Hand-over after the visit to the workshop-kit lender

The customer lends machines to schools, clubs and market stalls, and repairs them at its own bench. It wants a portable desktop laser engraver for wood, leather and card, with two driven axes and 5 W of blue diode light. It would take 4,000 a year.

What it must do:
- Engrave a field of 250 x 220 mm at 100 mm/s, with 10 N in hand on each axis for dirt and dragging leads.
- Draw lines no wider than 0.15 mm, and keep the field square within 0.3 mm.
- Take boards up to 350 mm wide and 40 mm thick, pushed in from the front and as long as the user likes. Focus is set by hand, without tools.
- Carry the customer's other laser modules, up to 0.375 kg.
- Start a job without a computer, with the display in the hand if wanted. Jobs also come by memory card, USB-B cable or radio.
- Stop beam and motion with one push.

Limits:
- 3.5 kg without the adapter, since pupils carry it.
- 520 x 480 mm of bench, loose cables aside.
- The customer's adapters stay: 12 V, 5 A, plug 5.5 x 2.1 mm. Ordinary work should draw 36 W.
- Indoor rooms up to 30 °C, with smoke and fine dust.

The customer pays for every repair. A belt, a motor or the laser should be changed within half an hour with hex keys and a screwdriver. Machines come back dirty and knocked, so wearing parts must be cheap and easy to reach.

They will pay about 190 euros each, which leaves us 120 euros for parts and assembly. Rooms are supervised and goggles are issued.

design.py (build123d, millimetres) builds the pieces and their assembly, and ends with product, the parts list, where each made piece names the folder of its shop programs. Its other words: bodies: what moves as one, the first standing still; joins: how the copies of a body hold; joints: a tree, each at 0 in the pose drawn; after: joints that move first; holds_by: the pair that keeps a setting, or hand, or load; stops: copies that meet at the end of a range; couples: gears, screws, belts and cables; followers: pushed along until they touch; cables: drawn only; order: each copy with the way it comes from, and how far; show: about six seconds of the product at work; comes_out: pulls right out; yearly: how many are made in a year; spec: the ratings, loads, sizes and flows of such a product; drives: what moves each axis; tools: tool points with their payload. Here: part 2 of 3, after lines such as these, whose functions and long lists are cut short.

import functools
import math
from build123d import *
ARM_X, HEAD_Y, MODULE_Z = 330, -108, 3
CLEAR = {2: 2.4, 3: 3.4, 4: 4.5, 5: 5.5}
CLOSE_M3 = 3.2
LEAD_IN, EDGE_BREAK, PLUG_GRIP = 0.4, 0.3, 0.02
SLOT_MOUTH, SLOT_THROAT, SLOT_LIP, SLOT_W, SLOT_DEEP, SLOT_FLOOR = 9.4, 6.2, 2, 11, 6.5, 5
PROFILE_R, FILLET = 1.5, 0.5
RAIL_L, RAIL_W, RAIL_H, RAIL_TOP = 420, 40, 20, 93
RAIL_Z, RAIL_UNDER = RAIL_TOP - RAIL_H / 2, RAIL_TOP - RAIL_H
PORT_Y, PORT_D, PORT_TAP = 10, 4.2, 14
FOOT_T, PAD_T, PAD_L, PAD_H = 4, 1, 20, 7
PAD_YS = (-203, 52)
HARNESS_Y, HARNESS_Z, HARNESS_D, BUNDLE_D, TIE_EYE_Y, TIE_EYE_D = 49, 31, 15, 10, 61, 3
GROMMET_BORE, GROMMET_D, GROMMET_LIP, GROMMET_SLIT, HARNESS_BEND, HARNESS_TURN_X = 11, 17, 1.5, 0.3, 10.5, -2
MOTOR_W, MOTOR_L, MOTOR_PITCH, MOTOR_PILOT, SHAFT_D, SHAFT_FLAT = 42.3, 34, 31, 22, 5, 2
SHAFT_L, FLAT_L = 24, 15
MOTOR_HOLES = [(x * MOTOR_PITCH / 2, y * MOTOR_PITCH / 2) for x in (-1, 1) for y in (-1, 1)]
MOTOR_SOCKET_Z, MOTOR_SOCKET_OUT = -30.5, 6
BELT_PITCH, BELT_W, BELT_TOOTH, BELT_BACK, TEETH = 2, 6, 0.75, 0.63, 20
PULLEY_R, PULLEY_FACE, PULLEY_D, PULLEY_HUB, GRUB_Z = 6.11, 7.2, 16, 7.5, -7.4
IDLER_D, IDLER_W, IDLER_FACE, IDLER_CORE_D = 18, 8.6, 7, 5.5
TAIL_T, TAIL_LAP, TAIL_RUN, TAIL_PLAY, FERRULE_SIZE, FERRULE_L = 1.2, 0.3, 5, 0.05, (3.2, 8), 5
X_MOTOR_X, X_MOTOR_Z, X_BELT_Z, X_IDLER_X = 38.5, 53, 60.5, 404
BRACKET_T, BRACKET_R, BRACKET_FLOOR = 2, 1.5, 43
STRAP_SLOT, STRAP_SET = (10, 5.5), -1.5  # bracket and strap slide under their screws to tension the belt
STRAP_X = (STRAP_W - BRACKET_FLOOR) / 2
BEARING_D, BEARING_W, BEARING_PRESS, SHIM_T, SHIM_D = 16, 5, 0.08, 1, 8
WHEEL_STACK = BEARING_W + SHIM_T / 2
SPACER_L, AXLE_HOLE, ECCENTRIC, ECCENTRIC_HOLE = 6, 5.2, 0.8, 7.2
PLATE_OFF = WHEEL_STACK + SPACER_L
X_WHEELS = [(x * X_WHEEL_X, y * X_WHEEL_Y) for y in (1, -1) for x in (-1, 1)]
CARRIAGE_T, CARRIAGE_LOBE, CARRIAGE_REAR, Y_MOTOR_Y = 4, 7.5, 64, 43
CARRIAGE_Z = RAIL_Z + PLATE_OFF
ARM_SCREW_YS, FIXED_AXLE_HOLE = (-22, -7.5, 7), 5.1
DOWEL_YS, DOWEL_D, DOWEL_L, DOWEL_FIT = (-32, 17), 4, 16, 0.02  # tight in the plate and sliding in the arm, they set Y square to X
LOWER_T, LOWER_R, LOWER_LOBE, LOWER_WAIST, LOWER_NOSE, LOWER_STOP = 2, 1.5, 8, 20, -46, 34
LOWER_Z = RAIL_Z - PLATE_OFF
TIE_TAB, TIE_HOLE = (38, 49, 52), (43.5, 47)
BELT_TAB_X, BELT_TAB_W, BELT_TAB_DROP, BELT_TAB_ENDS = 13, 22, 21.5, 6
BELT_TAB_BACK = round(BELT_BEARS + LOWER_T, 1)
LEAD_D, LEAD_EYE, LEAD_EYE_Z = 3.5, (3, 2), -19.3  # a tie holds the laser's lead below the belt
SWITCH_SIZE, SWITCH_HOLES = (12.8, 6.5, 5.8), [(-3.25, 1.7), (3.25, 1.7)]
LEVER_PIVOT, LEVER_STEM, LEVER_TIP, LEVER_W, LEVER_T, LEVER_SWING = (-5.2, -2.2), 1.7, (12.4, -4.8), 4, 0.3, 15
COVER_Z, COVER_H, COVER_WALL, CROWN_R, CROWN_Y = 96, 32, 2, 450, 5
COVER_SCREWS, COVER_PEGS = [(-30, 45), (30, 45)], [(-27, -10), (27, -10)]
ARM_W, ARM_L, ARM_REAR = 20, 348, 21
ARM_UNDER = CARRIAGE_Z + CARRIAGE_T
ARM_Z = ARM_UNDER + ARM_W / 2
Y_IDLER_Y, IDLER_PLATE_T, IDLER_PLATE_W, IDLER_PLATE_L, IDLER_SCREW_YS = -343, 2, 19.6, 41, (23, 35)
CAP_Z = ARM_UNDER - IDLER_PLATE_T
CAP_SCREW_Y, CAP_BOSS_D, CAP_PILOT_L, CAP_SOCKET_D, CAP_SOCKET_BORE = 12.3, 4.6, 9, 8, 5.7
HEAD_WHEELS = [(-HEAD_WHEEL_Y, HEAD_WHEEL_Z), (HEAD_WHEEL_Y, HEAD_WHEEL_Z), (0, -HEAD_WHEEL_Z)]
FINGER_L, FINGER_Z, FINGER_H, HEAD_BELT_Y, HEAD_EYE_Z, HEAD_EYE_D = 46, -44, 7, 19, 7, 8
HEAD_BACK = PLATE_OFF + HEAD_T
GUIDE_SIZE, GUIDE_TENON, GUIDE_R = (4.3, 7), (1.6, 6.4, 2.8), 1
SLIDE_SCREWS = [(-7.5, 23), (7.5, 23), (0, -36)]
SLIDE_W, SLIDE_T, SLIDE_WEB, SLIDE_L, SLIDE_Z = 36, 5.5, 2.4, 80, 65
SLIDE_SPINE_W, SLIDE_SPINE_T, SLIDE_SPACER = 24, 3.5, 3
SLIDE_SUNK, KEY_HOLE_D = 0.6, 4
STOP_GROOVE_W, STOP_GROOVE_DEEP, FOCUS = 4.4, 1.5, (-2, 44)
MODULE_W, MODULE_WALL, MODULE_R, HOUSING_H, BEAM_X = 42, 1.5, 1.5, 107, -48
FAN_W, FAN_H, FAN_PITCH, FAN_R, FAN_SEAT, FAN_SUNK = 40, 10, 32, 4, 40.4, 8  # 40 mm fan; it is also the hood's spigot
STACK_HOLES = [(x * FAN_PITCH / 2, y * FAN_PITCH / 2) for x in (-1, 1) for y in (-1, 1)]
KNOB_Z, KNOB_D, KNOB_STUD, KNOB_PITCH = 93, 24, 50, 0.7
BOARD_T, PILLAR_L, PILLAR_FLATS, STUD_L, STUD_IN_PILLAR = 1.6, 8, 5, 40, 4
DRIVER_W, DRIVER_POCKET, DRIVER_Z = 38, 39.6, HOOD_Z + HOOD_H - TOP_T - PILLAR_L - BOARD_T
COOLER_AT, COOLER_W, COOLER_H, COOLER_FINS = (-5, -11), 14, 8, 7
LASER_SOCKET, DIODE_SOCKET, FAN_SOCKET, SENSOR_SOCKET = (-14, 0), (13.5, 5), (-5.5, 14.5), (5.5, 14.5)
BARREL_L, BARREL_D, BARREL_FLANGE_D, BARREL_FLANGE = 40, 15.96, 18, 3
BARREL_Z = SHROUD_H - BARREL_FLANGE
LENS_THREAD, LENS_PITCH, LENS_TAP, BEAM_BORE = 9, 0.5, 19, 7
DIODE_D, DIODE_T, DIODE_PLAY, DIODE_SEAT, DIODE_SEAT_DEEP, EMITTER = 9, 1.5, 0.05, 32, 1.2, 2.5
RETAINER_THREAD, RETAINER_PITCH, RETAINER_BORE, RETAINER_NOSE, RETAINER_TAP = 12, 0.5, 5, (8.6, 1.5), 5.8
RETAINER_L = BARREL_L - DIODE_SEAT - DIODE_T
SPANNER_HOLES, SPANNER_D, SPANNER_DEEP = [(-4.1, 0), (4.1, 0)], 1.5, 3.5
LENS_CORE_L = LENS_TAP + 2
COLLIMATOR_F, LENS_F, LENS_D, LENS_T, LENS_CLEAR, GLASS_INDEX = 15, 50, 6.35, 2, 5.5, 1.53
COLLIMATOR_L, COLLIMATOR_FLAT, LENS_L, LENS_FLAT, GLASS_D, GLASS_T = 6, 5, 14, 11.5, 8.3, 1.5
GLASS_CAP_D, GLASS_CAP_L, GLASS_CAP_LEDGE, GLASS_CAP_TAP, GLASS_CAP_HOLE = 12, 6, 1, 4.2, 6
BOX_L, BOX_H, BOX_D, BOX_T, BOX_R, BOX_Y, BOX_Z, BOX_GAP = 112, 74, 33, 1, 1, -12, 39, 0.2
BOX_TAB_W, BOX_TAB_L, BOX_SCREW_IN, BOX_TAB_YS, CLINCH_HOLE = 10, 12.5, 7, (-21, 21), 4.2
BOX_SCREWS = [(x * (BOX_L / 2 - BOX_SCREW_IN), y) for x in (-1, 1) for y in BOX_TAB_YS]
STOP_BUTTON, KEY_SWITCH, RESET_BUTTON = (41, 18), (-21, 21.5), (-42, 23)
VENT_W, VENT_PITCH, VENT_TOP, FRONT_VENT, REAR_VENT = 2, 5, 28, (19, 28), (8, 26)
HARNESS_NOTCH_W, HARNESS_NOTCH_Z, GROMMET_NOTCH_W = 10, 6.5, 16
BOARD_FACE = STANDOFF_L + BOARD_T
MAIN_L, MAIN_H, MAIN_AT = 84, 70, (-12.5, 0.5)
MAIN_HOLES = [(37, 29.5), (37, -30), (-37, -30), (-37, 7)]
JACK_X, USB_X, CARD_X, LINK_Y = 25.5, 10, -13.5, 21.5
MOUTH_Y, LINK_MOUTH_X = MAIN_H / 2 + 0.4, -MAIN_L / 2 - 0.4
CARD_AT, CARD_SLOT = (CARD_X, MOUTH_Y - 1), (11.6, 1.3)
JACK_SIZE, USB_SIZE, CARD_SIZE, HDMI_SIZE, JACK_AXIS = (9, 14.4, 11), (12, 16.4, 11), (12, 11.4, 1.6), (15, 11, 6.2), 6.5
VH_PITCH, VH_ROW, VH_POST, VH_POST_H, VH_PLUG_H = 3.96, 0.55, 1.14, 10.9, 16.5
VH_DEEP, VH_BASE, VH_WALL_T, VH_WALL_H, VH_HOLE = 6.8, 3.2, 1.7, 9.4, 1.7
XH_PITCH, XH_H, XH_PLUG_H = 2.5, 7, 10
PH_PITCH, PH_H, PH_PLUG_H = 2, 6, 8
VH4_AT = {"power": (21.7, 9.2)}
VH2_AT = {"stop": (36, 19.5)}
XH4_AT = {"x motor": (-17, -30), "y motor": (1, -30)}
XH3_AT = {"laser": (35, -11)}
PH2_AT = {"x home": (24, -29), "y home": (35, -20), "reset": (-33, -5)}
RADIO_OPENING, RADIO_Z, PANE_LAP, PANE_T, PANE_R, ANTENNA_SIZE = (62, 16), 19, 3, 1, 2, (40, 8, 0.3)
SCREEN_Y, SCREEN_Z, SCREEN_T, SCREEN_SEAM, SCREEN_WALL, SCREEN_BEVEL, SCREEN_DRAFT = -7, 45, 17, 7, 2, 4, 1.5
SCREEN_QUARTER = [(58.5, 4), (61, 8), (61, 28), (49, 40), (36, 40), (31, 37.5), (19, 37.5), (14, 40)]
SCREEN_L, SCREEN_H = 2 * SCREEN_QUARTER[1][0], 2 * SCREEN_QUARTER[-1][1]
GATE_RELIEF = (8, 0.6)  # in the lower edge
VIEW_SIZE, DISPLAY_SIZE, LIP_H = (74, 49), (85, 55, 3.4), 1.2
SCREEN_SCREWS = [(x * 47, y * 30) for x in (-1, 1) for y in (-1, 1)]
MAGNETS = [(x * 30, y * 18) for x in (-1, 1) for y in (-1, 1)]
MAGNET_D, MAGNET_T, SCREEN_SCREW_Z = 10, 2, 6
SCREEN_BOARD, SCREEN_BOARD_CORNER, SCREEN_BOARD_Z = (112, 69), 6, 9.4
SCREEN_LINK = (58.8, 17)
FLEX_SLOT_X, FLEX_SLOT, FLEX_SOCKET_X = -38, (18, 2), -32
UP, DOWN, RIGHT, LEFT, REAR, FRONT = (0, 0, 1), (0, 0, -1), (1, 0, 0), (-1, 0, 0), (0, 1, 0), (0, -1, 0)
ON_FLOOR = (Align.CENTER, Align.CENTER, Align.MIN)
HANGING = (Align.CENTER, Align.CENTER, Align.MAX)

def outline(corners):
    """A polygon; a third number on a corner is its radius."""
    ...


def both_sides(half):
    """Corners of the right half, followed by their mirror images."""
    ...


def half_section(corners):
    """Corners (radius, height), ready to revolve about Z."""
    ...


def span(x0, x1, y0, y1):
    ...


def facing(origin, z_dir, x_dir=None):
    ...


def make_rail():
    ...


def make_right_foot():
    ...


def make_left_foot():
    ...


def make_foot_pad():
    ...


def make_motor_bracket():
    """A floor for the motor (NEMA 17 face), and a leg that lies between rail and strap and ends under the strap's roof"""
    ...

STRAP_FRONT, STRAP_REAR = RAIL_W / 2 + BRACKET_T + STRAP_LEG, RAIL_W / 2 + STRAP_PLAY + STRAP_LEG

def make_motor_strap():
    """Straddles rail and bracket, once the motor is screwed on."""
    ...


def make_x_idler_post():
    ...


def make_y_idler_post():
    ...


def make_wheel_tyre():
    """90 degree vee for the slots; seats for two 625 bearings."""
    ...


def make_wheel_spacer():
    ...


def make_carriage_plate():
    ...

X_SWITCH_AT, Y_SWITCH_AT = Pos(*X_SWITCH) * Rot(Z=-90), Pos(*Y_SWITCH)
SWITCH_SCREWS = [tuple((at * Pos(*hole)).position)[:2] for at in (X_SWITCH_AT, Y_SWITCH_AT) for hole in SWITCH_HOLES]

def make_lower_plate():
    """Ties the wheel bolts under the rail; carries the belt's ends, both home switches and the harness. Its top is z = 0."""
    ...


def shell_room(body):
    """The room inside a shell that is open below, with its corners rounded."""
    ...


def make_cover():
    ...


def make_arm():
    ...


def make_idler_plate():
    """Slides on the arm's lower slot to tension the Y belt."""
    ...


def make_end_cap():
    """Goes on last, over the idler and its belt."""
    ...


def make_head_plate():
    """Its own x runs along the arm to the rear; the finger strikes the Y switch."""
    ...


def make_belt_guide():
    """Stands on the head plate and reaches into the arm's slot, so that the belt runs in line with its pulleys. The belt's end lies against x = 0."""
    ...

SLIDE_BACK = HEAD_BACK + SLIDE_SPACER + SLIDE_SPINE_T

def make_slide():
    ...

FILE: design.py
def make_diode_barrel():
    """The flange is at the bottom; collimator and lens screw in from below, the diode and its retainer go in from above."""
    r, flange, core, seat = BARREL_D / 2, BARREL_FLANGE_D / 2, (LENS_THREAD - LENS_PITCH) / 2, (DIODE_D + DIODE_PLAY) / 2
    thread, top_core, thread_end, floor = RETAINER_THREAD / 2, (RETAINER_THREAD - RETAINER_PITCH) / 2, BARREL_L - RETAINER_TAP, DIODE_SEAT + DIODE_SEAT_DEEP
    with BuildPart() as barrel:
        revolve(half_section([(LENS_THREAD / 2, 0), (flange - LEAD_IN, 0), (flange, LEAD_IN), (flange, BARREL_FLANGE), (r, BARREL_FLANGE), (r, BARREL_L - LEAD_IN),
                              (r - LEAD_IN, BARREL_L), (thread, BARREL_L), (thread, thread_end), (top_core, thread_end), (top_core, floor), (seat + EDGE_BREAK, floor),
                              (seat, floor - EDGE_BREAK), (seat, DIODE_SEAT), (BEAM_BORE / 2, DIODE_SEAT), (BEAM_BORE / 2, LENS_CORE_L), (core, LENS_CORE_L), (core, LENS_TAP), (LENS_THREAD / 2, LENS_TAP)]), Axis.Z)
    return barrel.part


def make_diode_retainer():
    """Its nose, at z = 0, clamps the diode's flange; a pin spanner turns it, and one of the spanner's holes then takes the thermistor."""
    r, nose, bore = RETAINER_THREAD / 2, RETAINER_NOSE[0] / 2, RETAINER_BORE / 2
    with BuildPart() as retainer:
        revolve(half_section([(bore, 0), (nose, 0), (nose, RETAINER_NOSE[1]), (r - LEAD_IN, RETAINER_NOSE[1]), (r, RETAINER_NOSE[1] + LEAD_IN), (r, RETAINER_L), (bore, RETAINER_L)]), Axis.Z)
        with Locations((0, 0, RETAINER_L)), Locations(*SPANNER_HOLES):
            Hole(SPANNER_D / 2, SPANNER_DEEP)
    return retainer.part


def make_glass_cap():
    """Screws onto the lens cell and clamps the protective glass."""
    r, core, thread_end = GLASS_CAP_D / 2, (LENS_THREAD - LENS_PITCH) / 2, GLASS_CAP_L - GLASS_CAP_TAP
    with BuildPart() as cap:
        revolve(half_section([(GLASS_CAP_HOLE / 2, 0), (r, 0), (r, GLASS_CAP_L - LEAD_IN), (r - LEAD_IN, GLASS_CAP_L), (LENS_THREAD / 2, GLASS_CAP_L), (LENS_THREAD / 2, thread_end),
                              (core, thread_end), (core, GLASS_CAP_LEDGE), (GLASS_CAP_HOLE / 2, GLASS_CAP_LEDGE)]), Axis.Z)
    return cap.part


def board(length, width, corner, holes, hole_d):
    with BuildPart() as piece:
        with BuildSketch() as plan:
            Rectangle(length, width)
            chamfer(plan.vertices(), corner)
            with Locations(*holes):
                Circle(hole_d / 2, mode=Mode.SUBTRACT)
        extrude(amount=BOARD_T)
    return piece.part


def hdmi_legs():
    """Slots behind a socket whose mouth is the origin and looks along +x."""
    with BuildSketch(mode=Mode.PRIVATE) as legs:
        for behind, length in ((10.6, 2.7), (4.6, 1.7)):
            with Locations((-behind, 0)), GridLocations(0, 14.5, 1, 2):
                SlotOverall(length, 0.9)
    return legs.sketch


def make_driver_board():
    return board(DRIVER_W, DRIVER_W, 1, STACK_HOLES, CLOSE_M3)


# ---------------------------------------------------------------- control box
def make_main_board():
    with BuildPart() as piece:
        add(board(MAIN_L, MAIN_H, 1, MAIN_HOLES, CLOSE_M3))
        with BuildSketch():  # for the legs of the jack, the USB-B, the HDMI-A and both VH sockets
            with Locations((JACK_X, MOUTH_Y)), Locations((0, -13.75), (0, -7.75), (-4.7, -10.75)):
                Circle(1.6 / 2)
            with Locations((USB_X, MOUTH_Y - 10.35)), GridLocations(12.04, 0, 2, 1):
                Circle(2.35 / 2)
            add(Pos(LINK_MOUTH_X, LINK_Y) * Rot(Z=180) * hdmi_legs())
            for at, ways in ((VH4_AT["power"], 4), (VH2_AT["stop"], 2)):
                with Locations(at), Locations((0, VH_ROW)), GridLocations(VH_PITCH, 0, ways, 1):
                    Circle(VH_HOLE / 2)
        extrude(amount=BOARD_T, mode=Mode.SUBTRACT)
    return piece.part


def make_control_box():
    """A tray, open toward the foot, with four tabs for clinch nuts. Its top rests on the end walls when the stop button is struck."""
    t, r, x, y = BOX_T, BOX_R, BOX_L / 2, BOX_H / 2
    bend, free = r + t, r + 2 * t

    def channel(half, height):
        return outline(both_sides([(half, 0, bend), (half, height), (half - t, height), (half - t, t, r)]))

    top_wall = Plane((MAIN_AT[0], y, BOARD_FACE), x_dir=RIGHT, z_dir=FRONT)
    with BuildPart() as box:
        extrude(Plane.YZ * channel(y, free), x - bend, dir=RIGHT, both=True)
        extrude(Plane.XZ * channel(x, free), y - bend, dir=REAR, both=True)
        for side in (-1, 1):
            extrude(Plane.XY.offset(free) * span(-x, x, side * y, side * (y - t)), BOX_D - free, dir=UP)
            extrude(Plane.XY.offset(free) * span(side * x, side * (x - t), t + BOX_GAP - y, y - t - BOX_GAP), BOX_D - free, dir=UP)
            tab = outline([(side * x, BOX_D - free), (side * x, BOX_D, bend), (side * (x - BOX_TAB_L), BOX_D), (side * (x - BOX_TAB_L), BOX_D - t),
                           (side * (x - t), BOX_D - t, r), (side * (x - t), BOX_D - free)])
            for at in BOX_TAB_YS:
                with Locations((side * x, at, BOX_D)):
                    Box(2 * t, BOX_TAB_W + 2 * t, 2 * (bend + t / 2), mode=Mode.SUBTRACT)
                extrude(Plane.XZ.offset(-at) * tab, BOX_TAB_W / 2, dir=REAR, both=True)
        with Locations((0, 0, BOX_D)), Locations(*BOX_SCREWS):
            Cylinder(CLINCH_HOLE / 2, t, align=HANGING, mode=Mode.SUBTRACT)
        with Locations(MAIN_AT), Locations(*MAIN_HOLES):
            Cylinder(CLINCH_HOLE / 2, t, align=ON_FLOOR, mode=Mode.SUBTRACT)
        with BuildSketch(Plane.XZ.offset(-y)):  # 16 and 12 mm panel buttons
            for place, d in ((STOP_BUTTON, 16), (KEY_SWITCH, 16), (RESET_BUTTON, 12)):
                with Locations(place):
                    Circle(d / 2 + 0.1)
        extrude(amount=t, mode=Mode.SUBTRACT)
        with BuildSketch(top_wall):  # 5.5 mm jack, USB-B and microSD
            for at, (w, _, h) in ((JACK_X, JACK_SIZE), (USB_X, USB_SIZE)):
                with Locations((at, h / 2)):
                    RectangleRounded(w + 0.6, h + 0.6, FILLET)
            with Locations((CARD_X, CARD_SIZE[2] / 2)):  # narrow, so that it leads the card into its socket
                RectangleRounded(*CARD_SLOT, EDGE_BREAK)
        extrude(amount=t, mode=Mode.SUBTRACT)
        with BuildSketch(Plane.YZ.offset(-x)):  # front: HDMI-A opening and vents
            with Locations((MAIN_AT[1] + LINK_Y, BOARD_FACE + HDMI_SIZE[2] / 2)):
                RectangleRounded(HDMI_SIZE[0] + 0.6, HDMI_SIZE[2] + 0.6, FILLET)
            with Locations(*((VENT_TOP - k * VENT_PITCH, sum(FRONT_VENT) / 2) for k in range(12))):
                SlotOverall(FRONT_VENT[1] - FRONT_VENT[0], VENT_W, rotation=90)
        extrude(amount=t, mode=Mode.SUBTRACT)
        with BuildSketch(Plane.YZ.offset(x)):  # rear: vents and the harness's way out
            with Locations(*((VENT_TOP - k * VENT_PITCH, sum(REAR_VENT) / 2) for k in (*range(6), *range(9, 13)))):
                SlotOverall(REAR_VENT[1] - REAR_VENT[0], VENT_W, rotation=90)
            with Locations((HARNESS_Z - BOX_Z, BOX_D)):
                SlotOverall(2 * (BOX_D - HARNESS_NOTCH_Z), HARNESS_NOTCH_W, rotation=90)
                Rectangle(GROMMET_NOTCH_W, 2 * bend + t)
        extrude(amount=-t, mode=Mode.SUBTRACT)
        with BuildSketch(Plane.XZ.offset(y)), Locations((0, RADIO_Z)):  # underside: the antenna's opening
            RectangleRounded(*RADIO_OPENING, PANE_R)
        extrude(amount=-t, mode=Mode.SUBTRACT)
    return box.part


def make_antenna_pane():
    """Closes the opening from inside, and carries the antenna clear of the steel."""
    with BuildPart() as pane:
        with BuildSketch():
            RectangleRounded(*(side + 2 * PANE_LAP for side in RADIO_OPENING), PANE_R)
        extrude(amount=PANE_T)
    return pane.part


# ---------------------------------------------------------------- touchscreen
@functools.cache
def screen_plan(inset, z):
    right = [*((x, -y) for x, y in reversed(SCREEN_QUARTER)), *SCREEN_QUARTER]
    with BuildSketch(mode=Mode.PRIVATE) as plan:
        add(outline(both_sides(right)))
        if inset:
            offset(amount=-inset, kind=Kind.INTERSECTION)
    return Plane.XY.offset(z) * plan.sketch


def screen_body(levels):
    """Levels of (inset, z), each also leaning in from the seam by the draft."""
    lean = math.tan(math.radians(SCREEN_DRAFT))
    with BuildPart(mode=Mode.PRIVATE) as body:
        loft([screen_plan(inset + abs(z - SCREEN_SEAM) * lean, z) for inset, z in levels], ruled=True)
    return body.part


def link_opening():
    """Passes the HDMI-A plug's shell; half lies in each shell."""
    y, z = SCREEN_LINK[1], SCREEN_BOARD_Z - HDMI_SIZE[2] / 2
    return Plane.YZ.offset(SCREEN_L / 2) * outline([(y - 7.3, z - 2.6), (y + 7.3, z - 2.6), (y + 7.5, SCREEN_SEAM), (y + 7.3, z + 2.6), (y - 7.3, z + 2.6), (y - 7.5, SCREEN_SEAM)])


def gate_relief():
    """A notch in the back's rim, which takes the stub of the front's gate."""
    width, depth = GATE_RELIEF
    return Plane.XZ.offset(SCREEN_H / 2 - SCREEN_WALL / 2 - 0.05) * outline(both_sides([(width / 2 - depth, SCREEN_SEAM - depth), (width / 2, SCREEN_SEAM)]))


def screen_back_skin():
    with BuildPart(mode=Mode.PRIVATE) as skin:
        add(screen_body([(0.8, 0), (0, 0.8), (0, SCREEN_SEAM)]))
        with Locations(*MAGNETS):
            Cylinder(MAGNET_D / 2 + 0.05, MAGNET_T, align=ON_FLOOR, mode=Mode.SUBTRACT)
        with Locations(*SCREEN_SCREWS):
            Cone(2.45, 2.3, SCREEN_SCREW_Z, align=ON_FLOOR, mode=Mode.SUBTRACT)
    return skin.part


def make_screen_back():
    wall, lip_top = SCREEN_WALL, SCREEN_SEAM + LIP_H
    with BuildPart() as back:
        add(screen_back_skin())
        extrude(screen_plan(wall / 2 + 0.05, SCREEN_SEAM), LIP_H, dir=UP)
        add(screen_body([(wall + FILLET, wall), (wall, wall + FILLET), (wall, SCREEN_SEAM)]), mode=Mode.SUBTRACT)
        extrude(screen_plan(wall, SCREEN_SEAM), LIP_H, dir=UP, mode=Mode.SUBTRACT)
        with Locations((0, 0, wall)):
            with Locations(*MAGNETS):
                Cone(MAGNET_D / 2 + 1.8, MAGNET_D / 2 + 1.4, 1.6, align=ON_FLOOR)
            with Locations(*SCREEN_SCREWS):
                Cone(3.9, 3.7, SCREEN_BOARD_Z - wall, align=ON_FLOOR)
        with Locations(*SCREEN_SCREWS):
            Cone(2.45, 2.3, SCREEN_SCREW_Z, align=ON_FLOOR, mode=Mode.SUBTRACT)
            Hole(CLEAR[2] / 2)
        extrude(link_opening(), 2 * wall, dir=LEFT, mode=Mode.SUBTRACT)
        extrude(gate_relief(), wall, dir=FRONT, mode=Mode.SUBTRACT)
        with Locations((SCREEN_L / 2, SCREEN_LINK[1], SCREEN_SEAM)):
            Box(4 * wall, 15, lip_top, align=ON_FLOOR, mode=Mode.SUBTRACT)
    return back.part


def screen_front_skin():
    with BuildPart(mode=Mode.PRIVATE) as skin:
        add(screen_body([(0, SCREEN_SEAM), (0, SCREEN_T - SCREEN_BEVEL), (SCREEN_BEVEL, SCREEN_T)]))
        with BuildSketch(Plane.XY.offset(SCREEN_T - SCREEN_WALL)):
            Rectangle(*VIEW_SIZE)
        extrude(amount=SCREEN_WALL, taper=-20, mode=Mode.SUBTRACT)
    return skin.part


def make_screen_front():
    wall, roof = SCREEN_WALL, SCREEN_T - SCREEN_WALL
    knee = SCREEN_T - SCREEN_BEVEL - 0.8
    with BuildPart() as front:
        add(screen_front_skin())
        add(shell_room(screen_body([(wall, SCREEN_SEAM), (wall, knee), (wall + roof - knee, roof)])), mode=Mode.SUBTRACT)
        extrude(screen_plan(wall / 2 - 0.05, SCREEN_SEAM), LIP_H + 0.1, dir=UP, mode=Mode.SUBTRACT)
        with BuildSketch(Plane.XY.offset(roof)):  # ribs that locate the display
            with GridLocations(0, DISPLAY_SIZE[1] + 1.6, 1, 2):
                Rectangle(60, 1.2)
            with GridLocations(DISPLAY_SIZE[0] + 1.6, 0, 2, 1):
                Rectangle(1.2, 12)
        extrude(amount=-2, taper=1)
        with Locations((0, 0, SCREEN_BOARD_Z + BOARD_T)), Locations(*SCREEN_SCREWS):
            Cone(2.2, 2.3, roof - SCREEN_BOARD_Z - BOARD_T, align=ON_FLOOR)
            Cylinder(1.8 / 2, 5, align=ON_FLOOR, mode=Mode.SUBTRACT)
        extrude(link_opening(), 2 * wall, dir=LEFT, mode=Mode.SUBTRACT)
    return front.part


def make_screen_board():
    with BuildPart() as piece:
        add(board(*SCREEN_BOARD, SCREEN_BOARD_CORNER, SCREEN_SCREWS, 2.7))
        with BuildSketch():
            with Locations((FLEX_SLOT_X, 0)):  # for the display's flex tail
                SlotOverall(*FLEX_SLOT, rotation=90)
            add(Pos(SCREEN_LINK[0], -SCREEN_LINK[1]) * hdmi_legs())
        extrude(amount=BOARD_T, mode=Mode.SUBTRACT)
    return piece.part


# ---------------------------------------------------------------- standard parts
def make_screw(kind, d, length):
    """The origin is the face that bears; the shank points to -z."""
    head_d, head_h, key = {"button": {3: (5.7, 1.65, 2), 4: (7.6, 2.2, 2.5), 5: (9.5, 2.75, 3)}, "cap": {3: (5.5, 3, 2.5)}, "countersunk": {3: (6.72, 0, 2), 4: (8.96, 0, 2.5)},
                           "pan": {2: (4, 1.6, 0), 2.2: (4.2, 1.8, 0), 2.9: (5.5, 2.4, 0), 3: (5.6, 2.4, 0)}, "grub": {2: (2, 0, 0.9), 3: (3, 0, 1.5)}}[kind][d]
    r, head, tapping = d / 2, head_d / 2, d % 1 > 0
    tip = [(0, -length), (0.1 * d, -length), (r, 0.8 * d - length)] if tapping else [(0, -length), (0.38 * d, -length), (r, 0.12 * d - length)]
    crown = {"button": [(r, 0), (head, 0), (head, 0.15 * head_h), (0.8 * head, 0.65 * head_h, head_h), (0.4 * head, head_h)],
             "cap": [(r, 0), (head, 0), (head, head_h, 0.4)], "pan": [(r, 0), (head, 0), (head, head_h, 0.6 * head_h)],
             "countersunk": [(r, r - head), (head, 0)], "grub": [(r, 0)]}[kind]
    with BuildPart() as screw:
        revolve(half_section([*tip, *crown, (0, head_h)]), Axis.Z)
        with BuildSketch(Plane.XY.offset(head_h)):
            if key:
                RegularPolygon(key / 2, 6, major_radius=False)
            else:
                Rectangle(head, 0.2 * d)
                Rectangle(0.2 * d, head)
        extrude(amount=-0.4 * d, mode=Mode.SUBTRACT)
    return screw.part


def make_ring(bore, outside, length):
    with BuildPart() as ring:
        Cylinder(outside / 2, length, align=ON_FLOOR)
        if bore:
            Hole(bore / 2)
    return ring.part


def make_nut(d, flats, height, collar=0):
    with BuildPart() as nut:
        with BuildSketch():
            RegularPolygon(flats / 2, 6, major_radius=False)
        extrude(amount=height)
        if collar:
            with Locations((0, 0, height)):
                Cone(0.47 * flats, 0.4 * flats, collar, align=ON_FLOOR)
        Hole(d / 2)
    return nut.part


def make_clinch_nut():
    with BuildPart() as nut:
        revolve(half_section([(1.5, -0.9), (CLINCH_HOLE / 2, -0.9), (CLINCH_HOLE / 2, 0), (3.15, 0), (3.15, 1.5), (1.5, 1.5)]), Axis.Z)
    return nut.part


def make_dowel():
    with BuildPart() as dowel:
        Cylinder(DOWEL_D / 2, DOWEL_L, align=ON_FLOOR)
        chamfer(dowel.edges().filter_by(GeomType.CIRCLE), LEAD_IN)
    return dowel.part


def make_stud():
    with BuildPart() as stud:
        Cylinder(3 / 2, STUD_L, align=HANGING)
    return stud.part


def make_grommet():
    """Split, so that it goes round the leads once their plugs have passed the bare hole. Its groove runs from z = 0 through the foot."""
    lip, hole, bore = GROMMET_D / 2, HARNESS_D / 2, GROMMET_BORE / 2
    half = [(hole, FOOT_T / 2), (lip, FOOT_T / 2), (lip, FOOT_T / 2 + GROMMET_LIP, 1), (bore, FOOT_T / 2 + GROMMET_LIP, 1)]
    with BuildPart() as grommet:
        revolve(half_section([(x, FOOT_T / 2 + side * z, *r) for side in (1, -1) for x, z, *r in half[::side]]), Axis.Z)
        Box(GROMMET_D, GROMMET_SLIT, 4 * FOOT_T, align=(Align.MIN, Align.CENTER, Align.CENTER), mode=Mode.SUBTRACT)
    return grommet.part


def make_slot_nut(d):
    """Series 20 sliding nut; z = 0 is the profile's face."""
    with BuildPart() as nut:
        extrude(Plane.YZ * outline(both_sides([(2.9, -0.9), (2.9, -SLOT_LIP), (4.9, -SLOT_LIP), (4.9, -3.9), (3.6, -5.2)])), 5, dir=RIGHT, both=True)
        Hole(d / 2)
    return nut.part


def make_eccentric_spacer():
    with BuildPart() as spacer:
        Cylinder(SHIM_D / 2, SPACER_L, align=ON_FLOOR)
        with BuildSketch(Plane.XY.offset(SPACER_L)):
            RegularPolygon(5, 6, major_radius=False)
        extrude(amount=-5)
        with Locations((ECCENTRIC, 0, SPACER_L)):
            Cylinder(ECCENTRIC_HOLE / 2 - 0.04, 2.5, align=ON_FLOOR)
        Hole(5.05 / 2)
    return spacer.part


# ---------------------------------------------------------------- bought units
def make_motor_stator():
    """NEMA 17: the face is z = 0 and the socket looks along +x."""
    with BuildPart() as stator:
        for top, length, corner in ((0, 8, 4), (-8, MOTOR_L - 17, 5.5), (9 - MOTOR_L, 9, 4)):
            with BuildSketch(Plane.XY.offset(top)) as level:
                Rectangle(MOTOR_W, MOTOR_W)
                chamfer(level.vertices(), corner)
            extrude(amount=-length)
        Cylinder(MOTOR_PILOT / 2, 2, align=ON_FLOOR)
        with Locations((MOTOR_W / 2 + MOTOR_SOCKET_OUT / 2, 0, MOTOR_SOCKET_Z)):
            Box(MOTOR_SOCKET_OUT, 16, 6.5)
            with Locations((1, 0)):
                Box(MOTOR_SOCKET_OUT, 13.8, 4.5, mode=Mode.SUBTRACT)
        with Locations((0, 0, -7)):
            Cylinder(11.2, MOTOR_L - 14, align=HANGING, mode=Mode.SUBTRACT)
        Hole(SHAFT_D / 2 + 0.03)
        with Locations(*MOTOR_HOLES):
            Cylinder(3 / 2, 5, align=HANGING, mode=Mode.SUBTRACT)
    return stator.part


def make_motor_rotor():
    with BuildPart() as rotor:
        with Locations((0, 0, SHAFT_L)):
            Cylinder(SHAFT_D / 2, SHAFT_L + MOTOR_L - 1, align=HANGING)
        extrude(Plane.XY.offset(SHAFT_L) * span(SHAFT_FLAT, SHAFT_D, -SHAFT_D, SHAFT_D), FLAT_L, dir=DOWN, mode=Mode.SUBTRACT)
        with Locations((0, 0, -7.1)):
            Cylinder(11, MOTOR_L - 14.2, align=HANGING)
    return rotor.part


def make_motor_plug():
    with BuildPart() as plug:
        Box(13.8 + PLUG_GRIP, 4.5, 9, align=ON_FLOOR)
    return plug.part


def toothed_wheel():
    with BuildSketch(mode=Mode.PRIVATE) as wheel:
        Circle(PULLEY_R)
        with PolarLocations(PULLEY_R - 0.2, TEETH):
            Circle(0.56, mode=Mode.SUBTRACT)
    return wheel.sketch


def make_pulley():
    """The middle of the teeth is z = 0; the hub lies below."""
    with BuildPart() as pulley:
        extrude(toothed_wheel(), PULLEY_FACE / 2, dir=UP, both=True)
        with Locations((0, 0, PULLEY_FACE / 2)):
            Cylinder(PULLEY_D / 2, 1.3, align=ON_FLOOR)
        with Locations((0, 0, -PULLEY_FACE / 2)):
            Cylinder(PULLEY_D / 2, PULLEY_HUB, align=HANGING)
        Hole(SHAFT_D / 2 + 0.01)
        with Locations(Plane((0, 0, GRUB_Z), z_dir=RIGHT), Plane((0, 0, GRUB_Z), z_dir=REAR)):
            Cylinder(3 / 2, PULLEY_D, align=ON_FLOOR, mode=Mode.SUBTRACT)
    return pulley.part


def make_idler_wheel():
    with BuildPart() as wheel:
        extrude(toothed_wheel(), IDLER_FACE / 2, dir=UP, both=True)
        with Locations(*((0, 0, side * (IDLER_FACE + IDLER_W) / 4) for side in (-1, 1))):
            Cylinder(IDLER_D / 2, (IDLER_W - IDLER_FACE) / 2)
        Hole(IDLER_CORE_D / 2 + 0.05)
        Cylinder(4.03, 6.06, mode=Mode.SUBTRACT)
    return wheel.part


def make_idler_core():
    with BuildPart() as core:
        Cylinder(IDLER_CORE_D / 2, IDLER_W)
        Cylinder(4, 6)
        Hole(3.04 / 2)
    return core.part


def make_belt(centres):
    count = int(centres / BELT_PITCH) - 5
    first = (centres - (count - 1) * BELT_PITCH) / 2
    tooth = ((-0.65, 0), (-0.35, BELT_TOOTH), (0.35, BELT_TOOTH), (0.65, 0))
    run = [(0, -PULLEY_R), *((first + k * BELT_PITCH + x, y - PULLEY_R) for k in range(count) for x, y in tooth), (centres, -PULLEY_R)]
    with BuildPart() as belt:
        with BuildSketch():
            with Locations((centres / 2, 0)):
                SlotCenterToCenter(centres, 2 * (PULLEY_R + BELT_BACK))
            with BuildLine():
                Polyline(*run)
                ThreePointArc(run[-1], (centres + PULLEY_R, 0), (centres, PULLEY_R))
                Polyline(*((x, -y) for x, y in reversed(run)))
                ThreePointArc((0, PULLEY_R), (-PULLEY_R, 0), run[0])
            make_face(mode=Mode.SUBTRACT)
        extrude(amount=BELT_W / 2, both=True)
    return belt.part


def make_belt_end(plate_back, radius):
    """Leaves the run, which lies along +x, and turns out through its keyhole toward -y."""
    back, t, end = -PULLEY_R - BELT_BACK, TAIL_T, -plate_back - FERRULE_L - 0.5
    with BuildPart() as tail:
        extrude(outline([(TAIL_RUN, back), (-t / 2, back, radius + TAIL_LAP), (-t / 2, end), (t / 2, end), (t / 2, back - TAIL_LAP, radius), (TAIL_RUN, back - TAIL_LAP)]), BELT_W / 2, dir=UP, both=True)
    return tail.part


def make_belt_ferrule():
    with BuildPart() as ferrule:
        with BuildSketch(Plane.XZ):
            RectangleRounded(*FERRULE_SIZE, 1)
            Rectangle(TAIL_T, BELT_W, mode=Mode.SUBTRACT)
        extrude(amount=FERRULE_L)
    return ferrule.part


def make_cable_tie():
    """Drawn tight through the tab's hole and round the harness; its hole is the origin, on the tab's top."""
    with BuildPart() as tie:
        with BuildSketch(Plane.XZ):
            add(outline([(-0.5, 1, 1.2), (-0.5, -12.5, 4), (9, -12.5, 4), (9, 1, 3)]))
            add(outline([(0.5, 0, 0.2), (0.5, -11.5, 3), (8, -11.5, 3), (8, 0, 2)]), mode=Mode.SUBTRACT)
        extrude(amount=1.25, both=True)
        with Locations((4, 0, 0)):
            Box(4.5, 4.5, 3.5, align=ON_FLOOR)
    return tie.part


def make_lead_tie():
    """Drawn tight through the belt tab's eye and round the laser's lead; the origin is the eye's sill, on the tab's front."""
    with BuildPart() as tie:
        with BuildSketch(Plane.YZ):
            for grow, mode in ((1, Mode.ADD), (0, Mode.SUBTRACT)):
                front, rear, low, r = -LEAD_D - grow, LOWER_T + grow, -LEAD_D - grow, LEAD_D / 2 - 0.1 + grow
                add(outline([(rear, grow, grow + 0.05), (front, grow, r), (front, low, r), (rear, low, grow + 1)]), mode=mode)
        extrude(amount=1.25, both=True)
        with Locations((0, -LEAD_D - 2, -LEAD_D / 2)):
            Box(4.5, 3.5, 4.5)
    return tie.part


def make_harness_tie():
    """Drawn tight round the harness, which runs along z."""
    with BuildPart() as tie:
        Cylinder(BUNDLE_D / 2 + 1, 2.5)
        with Locations((BUNDLE_D / 2 + 2.2, 0)):
            Box(3.5, 4.5, 4.5)
        Hole(BUNDLE_D / 2)
    return tie.part


def make_switch():
    """Hangs under z = 0, with its lever toward -y and three lugs toward +y."""
    _, depth, height = SWITCH_SIZE
    with BuildPart() as switch:
        Box(*SWITCH_SIZE, align=HANGING)
        with Locations((0, depth / 2, -height / 2)), GridLocations(5.08, 0, 3, 1):
            Box(0.4, 6, 0.9)
        with Locations(*SWITCH_HOLES):
            Hole(2.1 / 2)
        with BuildSketch(Plane.XY.offset(-height / 2)), Locations(LEVER_PIVOT):
            Circle(0.63)
            add(span(-LEVER_T / 2, 0.45, -depth, 0))
        extrude(amount=LEVER_W / 2 + 0.03, both=True, mode=Mode.SUBTRACT)
    return switch.part


def make_switch_lever():
    t, (x, y) = LEVER_T, LEVER_TIP
    with BuildPart() as lever:
        with BuildSketch(Plane.XY.offset(-SWITCH_SIZE[2] / 2)), Locations(LEVER_PIVOT):
            Circle(0.6)
            add(outline([(-t / 2, 0), (-t / 2, -LEVER_STEM), (x, y), (x, y + t), (t / 2, t - LEVER_STEM), (t / 2, 0)]))
        extrude(amount=LEVER_W / 2, both=True)
    return lever.part


def make_fan_frame():
    with BuildPart() as frame:
        with BuildSketch():
            RectangleRounded(FAN_W, FAN_W, FAN_R)
            Circle(19, mode=Mode.SUBTRACT)
            with Locations(*STACK_HOLES):
                Circle(CLEAR[3] / 2, mode=Mode.SUBTRACT)
        extrude(amount=FAN_H)
        with BuildSketch():
            Circle(10)
            for angle in (45, 135):
                Rectangle(39, 2, rotation=angle)
        extrude(amount=1.5)
        Cylinder(3, 7, align=ON_FLOOR)
    return frame.part


def make_fan_rotor():
    with BuildPart() as rotor:
        with Locations((0, 0, 2)):
            Cylinder(10, 7.5, align=ON_FLOOR)
        with Locations((0, 0, 5.7)), PolarLocations(13.4, 7):
            Box(8.6, 9, 0.8, rotation=(35, 0, 0))
        Cylinder(3.02, 7.02, align=ON_FLOOR, mode=Mode.SUBTRACT)
    return rotor.part


def make_laser_diode():
    """TO-5: the flange stands on z = 0 and the can looks down."""
    with BuildPart() as diode:
        Cylinder(DIODE_D / 2, DIODE_T, align=ON_FLOOR)
        Cylinder(6.5 / 2, 4, align=HANGING)
        with GridLocations(0, 2.54, 1, 2):
            Cylinder(0.3, 8, align=ON_FLOOR)
    return diode.part


LENS_IN_CELL, COLLIMATOR_IN_CELL = Pos(0, 0, LENS_FLAT), Pos(0, 0, COLLIMATOR_FLAT) * Rot(X=180)

def make_lens_cell(length, place, focal):
    with BuildPart() as cell:
        add(make_ring(LENS_CLEAR, LENS_THREAD, length))
        with Locations(place):
            add(make_lens(focal), mode=Mode.SUBTRACT)
    return cell.part


def make_lens(focal):
    """Plano-convex, flat at z = 0; the curved face looks at the parallel beam."""
    r, curve = LENS_D / 2, (GLASS_INDEX - 1) * focal
    rim = LENS_T - curve + math.sqrt(curve**2 - r**2)
    with BuildPart() as lens:
        with BuildSketch(Plane.XZ):
            with BuildLine():
                Polyline((r, rim), (r, 0), (0, 0), (0, LENS_T))
                TangentArc((0, LENS_T), (r, rim), tangent=(1, 0))
            make_face()
        revolve(axis=Axis.Z)
    return lens.part


def make_board_cooler():
    """Its base is z = 0."""
    with BuildPart() as cooler:
        Box(COOLER_W, COOLER_W, 1.5, align=HANGING)
        with GridLocations((COOLER_W - 0.8) / (COOLER_FINS - 1), 0, COOLER_FINS, 1):
            Box(0.8, COOLER_W, COOLER_H, align=HANGING)
    return cooler.part


def make_knob():
    """The stud's tip is the origin; the lobes lie toward +z."""
    with BuildPart() as knob:
        revolve(half_section([(0, 0), (1.8, 0), (2, 0.2), (2, KNOB_STUD), (6, KNOB_STUD), (6, KNOB_STUD + 6), (KNOB_D / 2, KNOB_STUD + 6, 1),
                              (KNOB_D / 2, KNOB_STUD + 14, 2), (0, KNOB_STUD + 14)]), Axis.Z)
        with PolarLocations(KNOB_D / 2 + 1.2, 8):
            Hole(3, depth=2 * KNOB_STUD)
    return knob.part


def make_button_body(d, depth, bezel_h):
    """A panel button: the panel's face is z = 0, with two lugs underneath."""
    with BuildPart() as body:
        revolve(half_section([(0, -depth), (d / 2 - 0.8, -depth), (d / 2 - 0.8, -10), (d / 2, -10), (d / 2, 0), (d / 2 + 1, 0), (d / 2 + 1, bezel_h - 0.8),
                              (d / 2, bezel_h), (d / 2 - 2, bezel_h), (d / 2 - 2, -5), (0, -5)]), Axis.Z)
        with Locations((0, 0, -depth)), GridLocations(d / 2, 0, 2, 1):
            Box(0.5, 2.8, 5, align=HANGING)
    return body.part


def make_button_cap(d, height):
    with BuildPart() as cap:
        revolve(half_section([(0, -3), (d / 2 - 2.03, -3), (d / 2 - 2.03, height, 0.5), (0, height)]), Axis.Z)
    return cap.part


def make_key():
    """The plug of a 16 mm lock, with its key; the panel's face is z = 0."""
    with BuildPart() as key:
        add(make_button_cap(16, 1.5))
        with BuildSketch(Plane.XZ):
            add(outline(both_sides([(3, 1), (3, 5), (9, 5, 2), (9, 17, 5)])))
        extrude(amount=1, both=True)
    return key.part


def make_stop_head():
    with BuildPart() as head:
        revolve(half_section([(0, -1), (5.97, -1), (5.97, 8), (9.3, 8), (9.3, 15), (11, 16.5, 1), (11, 23, 3), (0, 23)]), Axis.Z)
    return head.part


def make_vh_socket(ways):
    """JST VH: square posts on a base, and behind them the wall that the plug latches on."""
    with BuildPart() as socket:
        with Locations((0, -VH_WALL_T / 2)):
            Box(VH_PITCH * ways, VH_DEEP, VH_BASE, align=ON_FLOOR)
        with Locations((0, VH_DEEP / 2)):
            Box(VH_PITCH * (ways - 1) + 1.5, VH_WALL_T, VH_WALL_H, align=ON_FLOOR)
        with Locations((0, VH_ROW)), GridLocations(VH_PITCH, 0, ways, 1):
            Box(VH_POST, VH_POST, VH_POST_H, align=ON_FLOOR)
    return socket.part


def make_vh_plug(ways):
    with BuildPart() as plug:
        with Locations((0, -VH_WALL_T / 2)):
            Box(VH_PITCH * ways, VH_DEEP, VH_PLUG_H - VH_BASE, align=ON_FLOOR)
        with Locations((0, VH_ROW)), GridLocations(VH_PITCH, 0, ways, 1):
            Box(VH_POST - PLUG_GRIP, VH_POST, VH_POST_H - VH_BASE + 1, align=ON_FLOOR, mode=Mode.SUBTRACT)
    return plug.part


def make_xh_socket(ways):
    """JST XH: the key slot is in the front wall."""
    with BuildPart() as socket:
        Box(XH_PITCH * (ways + 1) - 0.1, 5.75, XH_H, align=ON_FLOOR)
        with Locations((0, 0, 2)):
            add(make_xh_plug(ways, 0), mode=Mode.SUBTRACT)
    return socket.part


def make_xh_plug(ways, grip=PLUG_GRIP):
    with BuildPart() as plug:
        Box(XH_PITCH * ways + 0.7 + grip, 4.1, XH_PLUG_H - 2, align=ON_FLOOR)
        Box(1, 2.9, XH_PLUG_H - 2, align=(Align.CENTER, Align.MAX, Align.MIN))
    return plug.part


def make_ph_socket(ways):
    """JST PH: the key slot is in the front wall."""
    with BuildPart() as socket:
        Box(PH_PITCH * (ways + 1) - 0.1, 4.5, PH_H, align=ON_FLOOR)
        with Locations((0, 0, 2)):
            add(make_ph_plug(ways, 0), mode=Mode.SUBTRACT)
    return socket.part


def make_ph_plug(ways, grip=PLUG_GRIP):
    with BuildPart() as plug:
        Box(PH_PITCH * ways + 0.7 + grip, 3.3, PH_PLUG_H - 2, align=ON_FLOOR)
        Box(1, 2.3, PH_PLUG_H - 2, align=(Align.CENTER, Align.MAX, Align.MIN))
    return plug.part


def make_antenna():
    with BuildPart() as antenna:
        Box(*ANTENNA_SIZE, align=ON_FLOOR)
    return antenna.part


def make_port(size, mouth, axis, depth):
    """A socket that lies on the board; its mouth is y = 0 and looks along +y."""
    with BuildPart() as port:
        Box(*size, align=(Align.CENTER, Align.MAX, Align.MIN))
        extrude(Plane.XZ * Pos(0, axis) * mouth, depth, dir=FRONT, mode=Mode.SUBTRACT)
    return port.part


def hdmi_shell(grip=0):
    return outline(both_sides([(5.3, -2.2), (7 + grip / 2, -0.8), (7 + grip / 2, 2.2)]))


def make_jack():
    return make_port(JACK_SIZE, Circle(5.5 / 2), JACK_AXIS, 9)


def make_usb_socket():
    with BuildSketch() as mouth:
        add(outline(both_sides([(4.2, -3.9), (4.2, 2.3), (2.8, 3.9)])))
        Rectangle(5.6, 3.2, mode=Mode.SUBTRACT)
    return make_port(USB_SIZE, mouth.sketch, USB_SIZE[2] / 2, 9)


def make_card_socket():
    return make_port(CARD_SIZE, Rectangle(11, 0.8), CARD_SIZE[2] / 2, 10.5)


def make_card():
    with BuildPart() as card:
        with Locations((0, -10.5, CARD_SIZE[2] / 2)):
            Box(11 + PLUG_GRIP, 15, 0.8, align=(Align.CENTER, Align.MIN, Align.CENTER))
    return card.part


def make_hdmi_socket():
    return make_port(HDMI_SIZE, hdmi_shell(), HDMI_SIZE[2] / 2, 6.5)


LINK_PLUG_L, POWER_PLUG_L = 36, 34


def make_link_plug():
    """HDMI-A plug of the coiled cable, in its socket's coordinates."""
    axis = Plane((0, 0, HDMI_SIZE[2] / 2), x_dir=RIGHT, z_dir=FRONT)
    with BuildPart() as plug:
        extrude(axis.offset(6.5) * hdmi_shell(PLUG_GRIP), 9, dir=REAR)
        for at, width, height in ((2.5, 19, 9.5), (18, 18, 9.5), (27, 8.5, 8.4)):
            with BuildSketch(axis.offset(-at)):
                RectangleRounded(width, height, 4)
        loft(ruled=True)
        with Locations(axis.offset(-27)):
            Cone(2.8, 3.6, LINK_PLUG_L - 27, align=HANGING)
            with Locations((0, 0, -2), (0, 0, -5)):
                Torus(3.8, 0.8, mode=Mode.SUBTRACT)
    return plug.part


def make_power_plug():
    """5.5 x 2.1 barrel plug; z = 0 is the jack's mouth."""
    ribs = [point for k in range(3) for point in ((3.6 - 0.3 * k, 24 + 3 * k), (2.4, 24 + 3 * k), (2.4, 25 + 3 * k), (3.3 - 0.3 * k, 25 + 3 * k))]
    with BuildPart() as plug:
        revolve(half_section([(0, -9), (2.75 + PLUG_GRIP / 2, -9), (2.75 + PLUG_GRIP / 2, 1.5), (4.8, 1.5), (4.8, 18), (3.8, 22), *ribs, (2.6, POWER_PLUG_L), (0, POWER_PLUG_L)]), Axis.Z)
    return plug.part


def make_display():
    with BuildPart() as display:
        Box(*DISPLAY_SIZE, align=HANGING)
    return display.part


# ---------------------------------------------------------------- places
CARRIAGE = Pos(ARM_X, 0, 0)
HEAD = Pos(ARM_X, HEAD_Y, ARM_Z)
MODULE = Pos(ARM_X + BEAM_X, HEAD_Y, MODULE_Z)
BOX = facing((-FOOT_T - BOX_D, BOX_Y, BOX_Z), RIGHT, REAR)
MAIN = BOX * Pos(*MAIN_AT, BOARD_FACE)
SCREEN = facing((-FOOT_T - BOX_D, SCREEN_Y, SCREEN_Z), LEFT, FRONT)
FLIP = Rot(X=180)

MOTORS = [Pos(X_MOTOR_X, 0, X_MOTOR_Z) * Rot(Z=90), CARRIAGE * Pos(0, Y_MOTOR_Y, CARRIAGE_Z)]
PULLEYS = [Pos(X_MOTOR_X, 0, X_BELT_Z) * Rot(Z=90) * FLIP, CARRIAGE * Pos(0, Y_MOTOR_Y, ARM_Z) * FLIP]
IDLERS = [Pos(X_IDLER_X, 0, X_BELT_Z), CARRIAGE * Pos(0, Y_IDLER_Y, ARM_Z)]
MOTOR_PLUGS = [m * facing((MOTOR_W / 2 + 1, 0, MOTOR_SOCKET_Z), RIGHT, REAR) for m in MOTORS]
# Each wheel's z points at its plate
WHEELS = [*(CARRIAGE * Pos(x, y, RAIL_Z) for x, y in X_WHEELS), *(HEAD * facing((0, y, z), LEFT, REAR) for y, z in HEAD_WHEELS)]
BEARINGS = [w * Pos(0, 0, z) for w in WHEELS for z in (-WHEEL_STACK, SHIM_T / 2)]
BELT_ENDS = [CARRIAGE * Pos(BELT_TAB_X - BELT_TAB_ENDS, 0, X_BELT_Z) * Rot(Y=180), CARRIAGE * Pos(BELT_TAB_X + BELT_TAB_ENDS, 0, X_BELT_Z),
             HEAD * Pos(0, -HEAD_BELT_Y) * Rot(Z=-90), HEAD * Pos(0, HEAD_BELT_Y) * Rot(Z=-90) * Rot(Y=180)]
SWITCHES = [CARRIAGE * Pos(0, 0, LOWER_Z - LOWER_T) * at for at in (X_SWITCH_AT, Y_SWITCH_AT)]
BELT_PLATES = [BELT_TAB_BACK, BELT_TAB_BACK, HEAD_BACK, HEAD_BACK]
TIE = CARRIAGE * Pos(*TIE_HOLE, LOWER_Z)
LEAD_TIE = CARRIAGE * Pos(BELT_TAB_X, -BELT_TAB_BACK, LOWER_Z + LEAD_EYE_Z)
HARNESS = Pos(0, HARNESS_Y, HARNESS_Z)
# One tie inside the box's notch and one beyond the grommet take pull and push off the plugs
HARNESS_TIES = [HARNESS * facing((HARNESS_TURN_X - HARNESS_BEND, 2 - HARNESS_BEND, 0), REAR, UP), HARNESS * facing((4, 0, 0), RIGHT, (0, 1, -1))]
STACK = [MODULE * Pos(x, y) for x, y in STACK_HOLES]
STRAP_FACES = [facing((X_MOTOR_X + STRAP_X + STRAP_SET, side * RAIL_W / 2, RAIL_Z), (0, side, 0), RIGHT) for side in (-1, 1)]
ARM_FACES = [CARRIAGE * facing((0, y, ARM_UNDER), DOWN, REAR) for y in (*ARM_SCREW_YS, *(Y_IDLER_Y + y for y in IDLER_SCREW_YS))]
BUTTONS = [BOX * facing((x, BOX_H / 2, z), REAR, RIGHT) for x, z in (STOP_BUTTON, KEY_SWITCH, RESET_BUTTON)]
JACK = MAIN * Pos(JACK_X, MOUTH_Y)
LINKS = [MAIN * Pos(LINK_MOUTH_X, LINK_Y) * Rot(Z=90), SCREEN * Pos(*SCREEN_LINK, SCREEN_BOARD_Z) * FLIP * Rot(Z=-90)]
JST = {**{name: MAIN * Pos(*at) for name, at in {**VH4_AT, **VH2_AT, **XH4_AT, **XH3_AT, **PH2_AT}.items()},
       "module": MODULE * Pos(*LASER_SOCKET, DRIVER_Z + BOARD_T) * Rot(Z=-90),
       "diode": MODULE * Pos(*DIODE_SOCKET, DRIVER_Z) * FLIP * Rot(Z=90),
       "fan": MODULE * Pos(*FAN_SOCKET, DRIVER_Z) * FLIP, "sensor": MODULE * Pos(*SENSOR_SOCKET, DRIVER_Z) * FLIP}
VH_LEADS = [*VH4_AT, *VH2_AT]
XH_WAYS = {4: [*XH4_AT, "diode"], 3: [*XH3_AT, "module"], 2: ["fan"]}
PH_LEADS = [*PH2_AT, "sensor"]
PANE = BOX * facing((0, BOX_T - BOX_H / 2, RADIO_Z), REAR, RIGHT)
KNOB = MODULE * facing((-BEAM_X - SLIDE_BACK - SLIDE_WEB + STOP_GROOVE_DEEP, 0, KNOB_Z), LEFT, REAR)
BARREL = MODULE * Pos(0, 0, BARREL_Z)
THERMISTOR = BARREL * Pos(*SPANNER_HOLES[1], BARREL_L)

if __name__ == "__main__":
    right_foot, foot_pad, tyre, wheel_spacer = make_right_foot(), make_foot_pad(), make_wheel_tyre(), make_wheel_spacer()
    stator, rotor, pulley, idler_wheel, idler_core = make_motor_stator(), make_motor_rotor(), make_pulley(), make_idler_wheel(), make_idler_core()
    inner_ring, outer_ring, shim = make_ring(5, 8.5, BEARING_W), make_ring(8.52, BEARING_D, BEARING_W), make_ring(5.05, SHIM_D, SHIM_T)
    screw, ring, nut, slot_nut, xh_socket, xh_plug = map(functools.cache, (make_screw, make_ring, make_nut, make_slot_nut, make_xh_socket, make_xh_plug))
    ph_socket, ph_plug = make_ph_socket(2), make_ph_plug(2)
    eccentric, ferrule, switch, lever, harness_tie = make_eccentric_spacer(), make_belt_ferrule(), make_switch(), make_switch_lever(), make_harness_tie()
    x_belt_end, y_belt_end, belt_guide, stud, dowel = make_belt_end(BELT_TAB_BACK, 0.4), make_belt_end(HEAD_BACK, GUIDE_R), make_belt_guide(), make_stud(), make_dowel()
    clinch_nut, hdmi_socket, link_plug, motor_plug = make_clinch_nut(), make_hdmi_socket(), make_link_plug(), make_motor_plug()
    assembly = Compound(children=[
        Pos(0, 0, RAIL_Z) * make_rail(),  # Rail-1
        facing((-FOOT_T, 0, 0), RIGHT, REAR) * make_left_foot(),  # Left foot-1
        facing((RAIL_L, 0, 0), RIGHT, REAR) * right_foot,  # Right foot-1
        HARNESS * facing((0, 0, 0), LEFT) * make_grommet(),  # Grommet-1
        *[at * harness_tie for at in HARNESS_TIES],  # Harness tie
        *[Pos(x, y) * Rot(Z=90) * foot_pad for x in (-FOOT_T / 2, RAIL_L + FOOT_T / 2) for y in PAD_YS],  # Foot pad
        *[facing((x, y, RAIL_Z), way) * screw("button", 5, 16) for x, way in ((-FOOT_T, LEFT), (RAIL_L + FOOT_T, RIGHT)) for y in (-PORT_Y, PORT_Y)],  # Foot screw
        Pos(X_MOTOR_X, 0, X_MOTOR_Z) * make_motor_bracket(),  # Motor bracket-1
        Pos(X_MOTOR_X, 0, X_MOTOR_Z) * make_motor_strap(),  # Motor strap-1
        STRAP_FACES[0] * Pos(0, 0, STRAP_FRONT - RAIL_W / 2) * screw("button", 5, 10),  # Bracket screw-1
        STRAP_FACES[1] * Pos(0, 0, STRAP_REAR - RAIL_W / 2) * screw("button", 5, 8),  # Strap screw-1
        *[at * slot_nut(5) for at in STRAP_FACES],  # Slot nut M5
        *[at * stator for at in MOTORS],  # Motor stator
        *[at * rotor for at in MOTORS],  # Motor rotor
        *[at * motor_plug for at in MOTOR_PLUGS],  # Motor plug
        *[MOTORS[0] * Pos(x, y, BRACKET_T) * screw("button", 3, 6) for x, y in MOTOR_HOLES],  # X motor screw
        *[MOTORS[1] * Pos(x, y, CARRIAGE_T) * screw("button", 3, 8) for x, y in MOTOR_HOLES],  # Y motor screw
        *[at * pulley for at in PULLEYS],  # Pulley
        *[at * facing(tip, way) * Pos(0, 0, 4) * screw("grub", 3, 4) for at in PULLEYS for tip, way in (((SHAFT_FLAT, 0, GRUB_Z), RIGHT), ((0, SHAFT_D / 2, GRUB_Z), REAR))],  # Pulley grub screw
        *[at * idler_wheel for at in IDLERS],  # Idler wheel
        *[at * idler_core for at in IDLERS],  # Idler core
        Pos(X_IDLER_X, 0, RAIL_UNDER) * FLIP * make_x_idler_post(),  # X idler post-1
        IDLERS[0] * FLIP * Pos(0, 0, IDLER_W / 2) * screw("cap", 3, 25),  # X idler screw-1
        Pos(X_IDLER_X, 0, RAIL_UNDER) * FLIP * slot_nut(3),  # Slot nut M3-1
        *[at * slot_nut(4) for at in ARM_FACES],  # Slot nut M4
        Pos(X_MOTOR_X, 0, X_BELT_Z) * make_belt(X_IDLER_X - X_MOTOR_X),  # X belt-1
        IDLERS[1] * Rot(Z=90) * make_belt(Y_MOTOR_Y - Y_IDLER_Y),  # Y belt-1
        *[at * x_belt_end for at in BELT_ENDS[:2]],  # X belt end
        *[at * y_belt_end for at in BELT_ENDS[2:]],  # Y belt end
        *[at * Pos(0, -back) * ferrule for at, back in zip(BELT_ENDS, BELT_PLATES)],  # Belt ferrule
        *[at * facing((TAIL_T / 2 + TAIL_PLAY, -PLATE_OFF, 0), REAR, RIGHT) * belt_guide for at in BELT_ENDS[2:]],  # Belt guide
        *[at * tyre for at in WHEELS],  # Wheel tyre
        *[at * inner_ring for at in BEARINGS],  # Bearing inner ring
        *[at * outer_ring for at in BEARINGS],  # Bearing outer ring
        *[at * Pos(0, 0, -SHIM_T / 2) * shim for at in WHEELS],  # Shim
        *[WHEELS[k] * Pos(0, 0, PLATE_OFF) * FLIP * wheel_spacer for k in (0, 1, 4, 5)],  # Wheel spacer
        *[at * Pos(0, 0, -PLATE_OFF) * wheel_spacer for at in WHEELS[:4]],  # Wheel spacer
        *[WHEELS[k] * Pos(0, 0, WHEEL_STACK) * eccentric for k in (2, 3, 6)],  # Eccentric spacer
        *[at * Pos(0, 0, PLATE_OFF + CARRIAGE_T) * screw("button", 5, 40) for at in WHEELS[:4]],  # Carriage bolt
        *[at * FLIP * Pos(0, 0, PLATE_OFF + LOWER_T) * ring(5.3, 10, 1) for at in WHEELS[:4]],  # Carriage washer
        *[at * Pos(0, 0, HEAD_BACK) * screw("button", 5, 25) for at in WHEELS[4:]],  # Head bolt
        *[at * FLIP * Pos(0, 0, PLATE_OFF + LOWER_T + 1) * nut(5, 8, 4.7, 1.5) for at in WHEELS[:4]],  # Carriage nut
        *[at * FLIP * Pos(0, 0, WHEEL_STACK) * nut(5, 8, 4.7) for at in WHEELS[4:]],  # Head nut
        CARRIAGE * Pos(0, 0, CARRIAGE_Z) * make_carriage_plate(),  # Carriage plate-1
        CARRIAGE * Pos(0, 0, LOWER_Z) * make_lower_plate(),  # Lower plate-1
        TIE * make_cable_tie(),  # Cable tie-1
        LEAD_TIE * make_lead_tie(),  # Lead tie-1
        *[at * switch for at in SWITCHES],  # Home switch
        *[at * lever for at in SWITCHES],  # Switch lever
        *[CARRIAGE * Pos(x, y, LOWER_Z - LOWER_T - SWITCH_SIZE[2]) * FLIP * screw("pan", 2, 8) for x, y in SWITCH_SCREWS],  # Switch screw
        CARRIAGE * Pos(0, 0, COVER_Z) * make_cover(),  # Cover-1
        *[CARRIAGE * Pos(x, y, CARRIAGE_Z) * FLIP * screw("pan", 2.9, 13) for x, y in COVER_SCREWS],  # Cover screw
        CARRIAGE * Pos(0, ARM_REAR, ARM_Z) * make_arm(),  # Arm-1
        *[CARRIAGE * Pos(0, y, CARRIAGE_Z) * dowel for y in DOWEL_YS],  # Arm dowel
        *[at * Pos(0, 0, CARRIAGE_T) * screw("countersunk", 4, 10) for at in ARM_FACES[:3]],  # Arm screw
        CARRIAGE * Pos(0, Y_IDLER_Y, CAP_Z) * make_idler_plate(),  # Idler plate-1
        *[at * Pos(0, 0, IDLER_PLATE_T) * screw("button", 4, 8) for at in ARM_FACES[3:]],  # Idler plate screw
        CARRIAGE * Pos(0, Y_IDLER_Y, ARM_UNDER) * make_y_idler_post(),  # Y idler post-1
        IDLERS[1] * Pos(0, 0, IDLER_W / 2) * screw("cap", 3, 22),  # Y idler screw-1
        CARRIAGE * Pos(0, Y_IDLER_Y, CAP_Z) * FLIP * nut(3, 5.5, 2.4, 1.6),  # Y idler nut-1
        CARRIAGE * Pos(0, Y_IDLER_Y, CAP_Z) * make_end_cap(),  # End cap-1
        CARRIAGE * Pos(0, Y_IDLER_Y + CAP_SCREW_Y, CAP_Z) * FLIP * screw("pan", 2.2, 9.5),  # Cap screw-1
        HEAD * facing((-HEAD_BACK, 0, 0), RIGHT, REAR) * make_head_plate(),  # Head plate-1
        Pos(ARM_X - SLIDE_BACK, HEAD_Y, SLIDE_Z) * make_slide(),  # Slide-1
        *[HEAD * facing((-HEAD_BACK, y, z), LEFT) * ring(CLOSE_M3, 6, SLIDE_SPACER) for y, z in SLIDE_SCREWS],  # Slide spacer
        *[HEAD * facing((SLIDE_SUNK - SLIDE_BACK - SLIDE_WEB, y, z), LEFT) * screw("countersunk", 3, 16) for y, z in SLIDE_SCREWS],  # Slide screw
        *[HEAD * facing((-PLATE_OFF, y, z), RIGHT, REAR) * nut(3, 5.5, 2.4, 1.6) for y, z in SLIDE_SCREWS],  # Slide nut
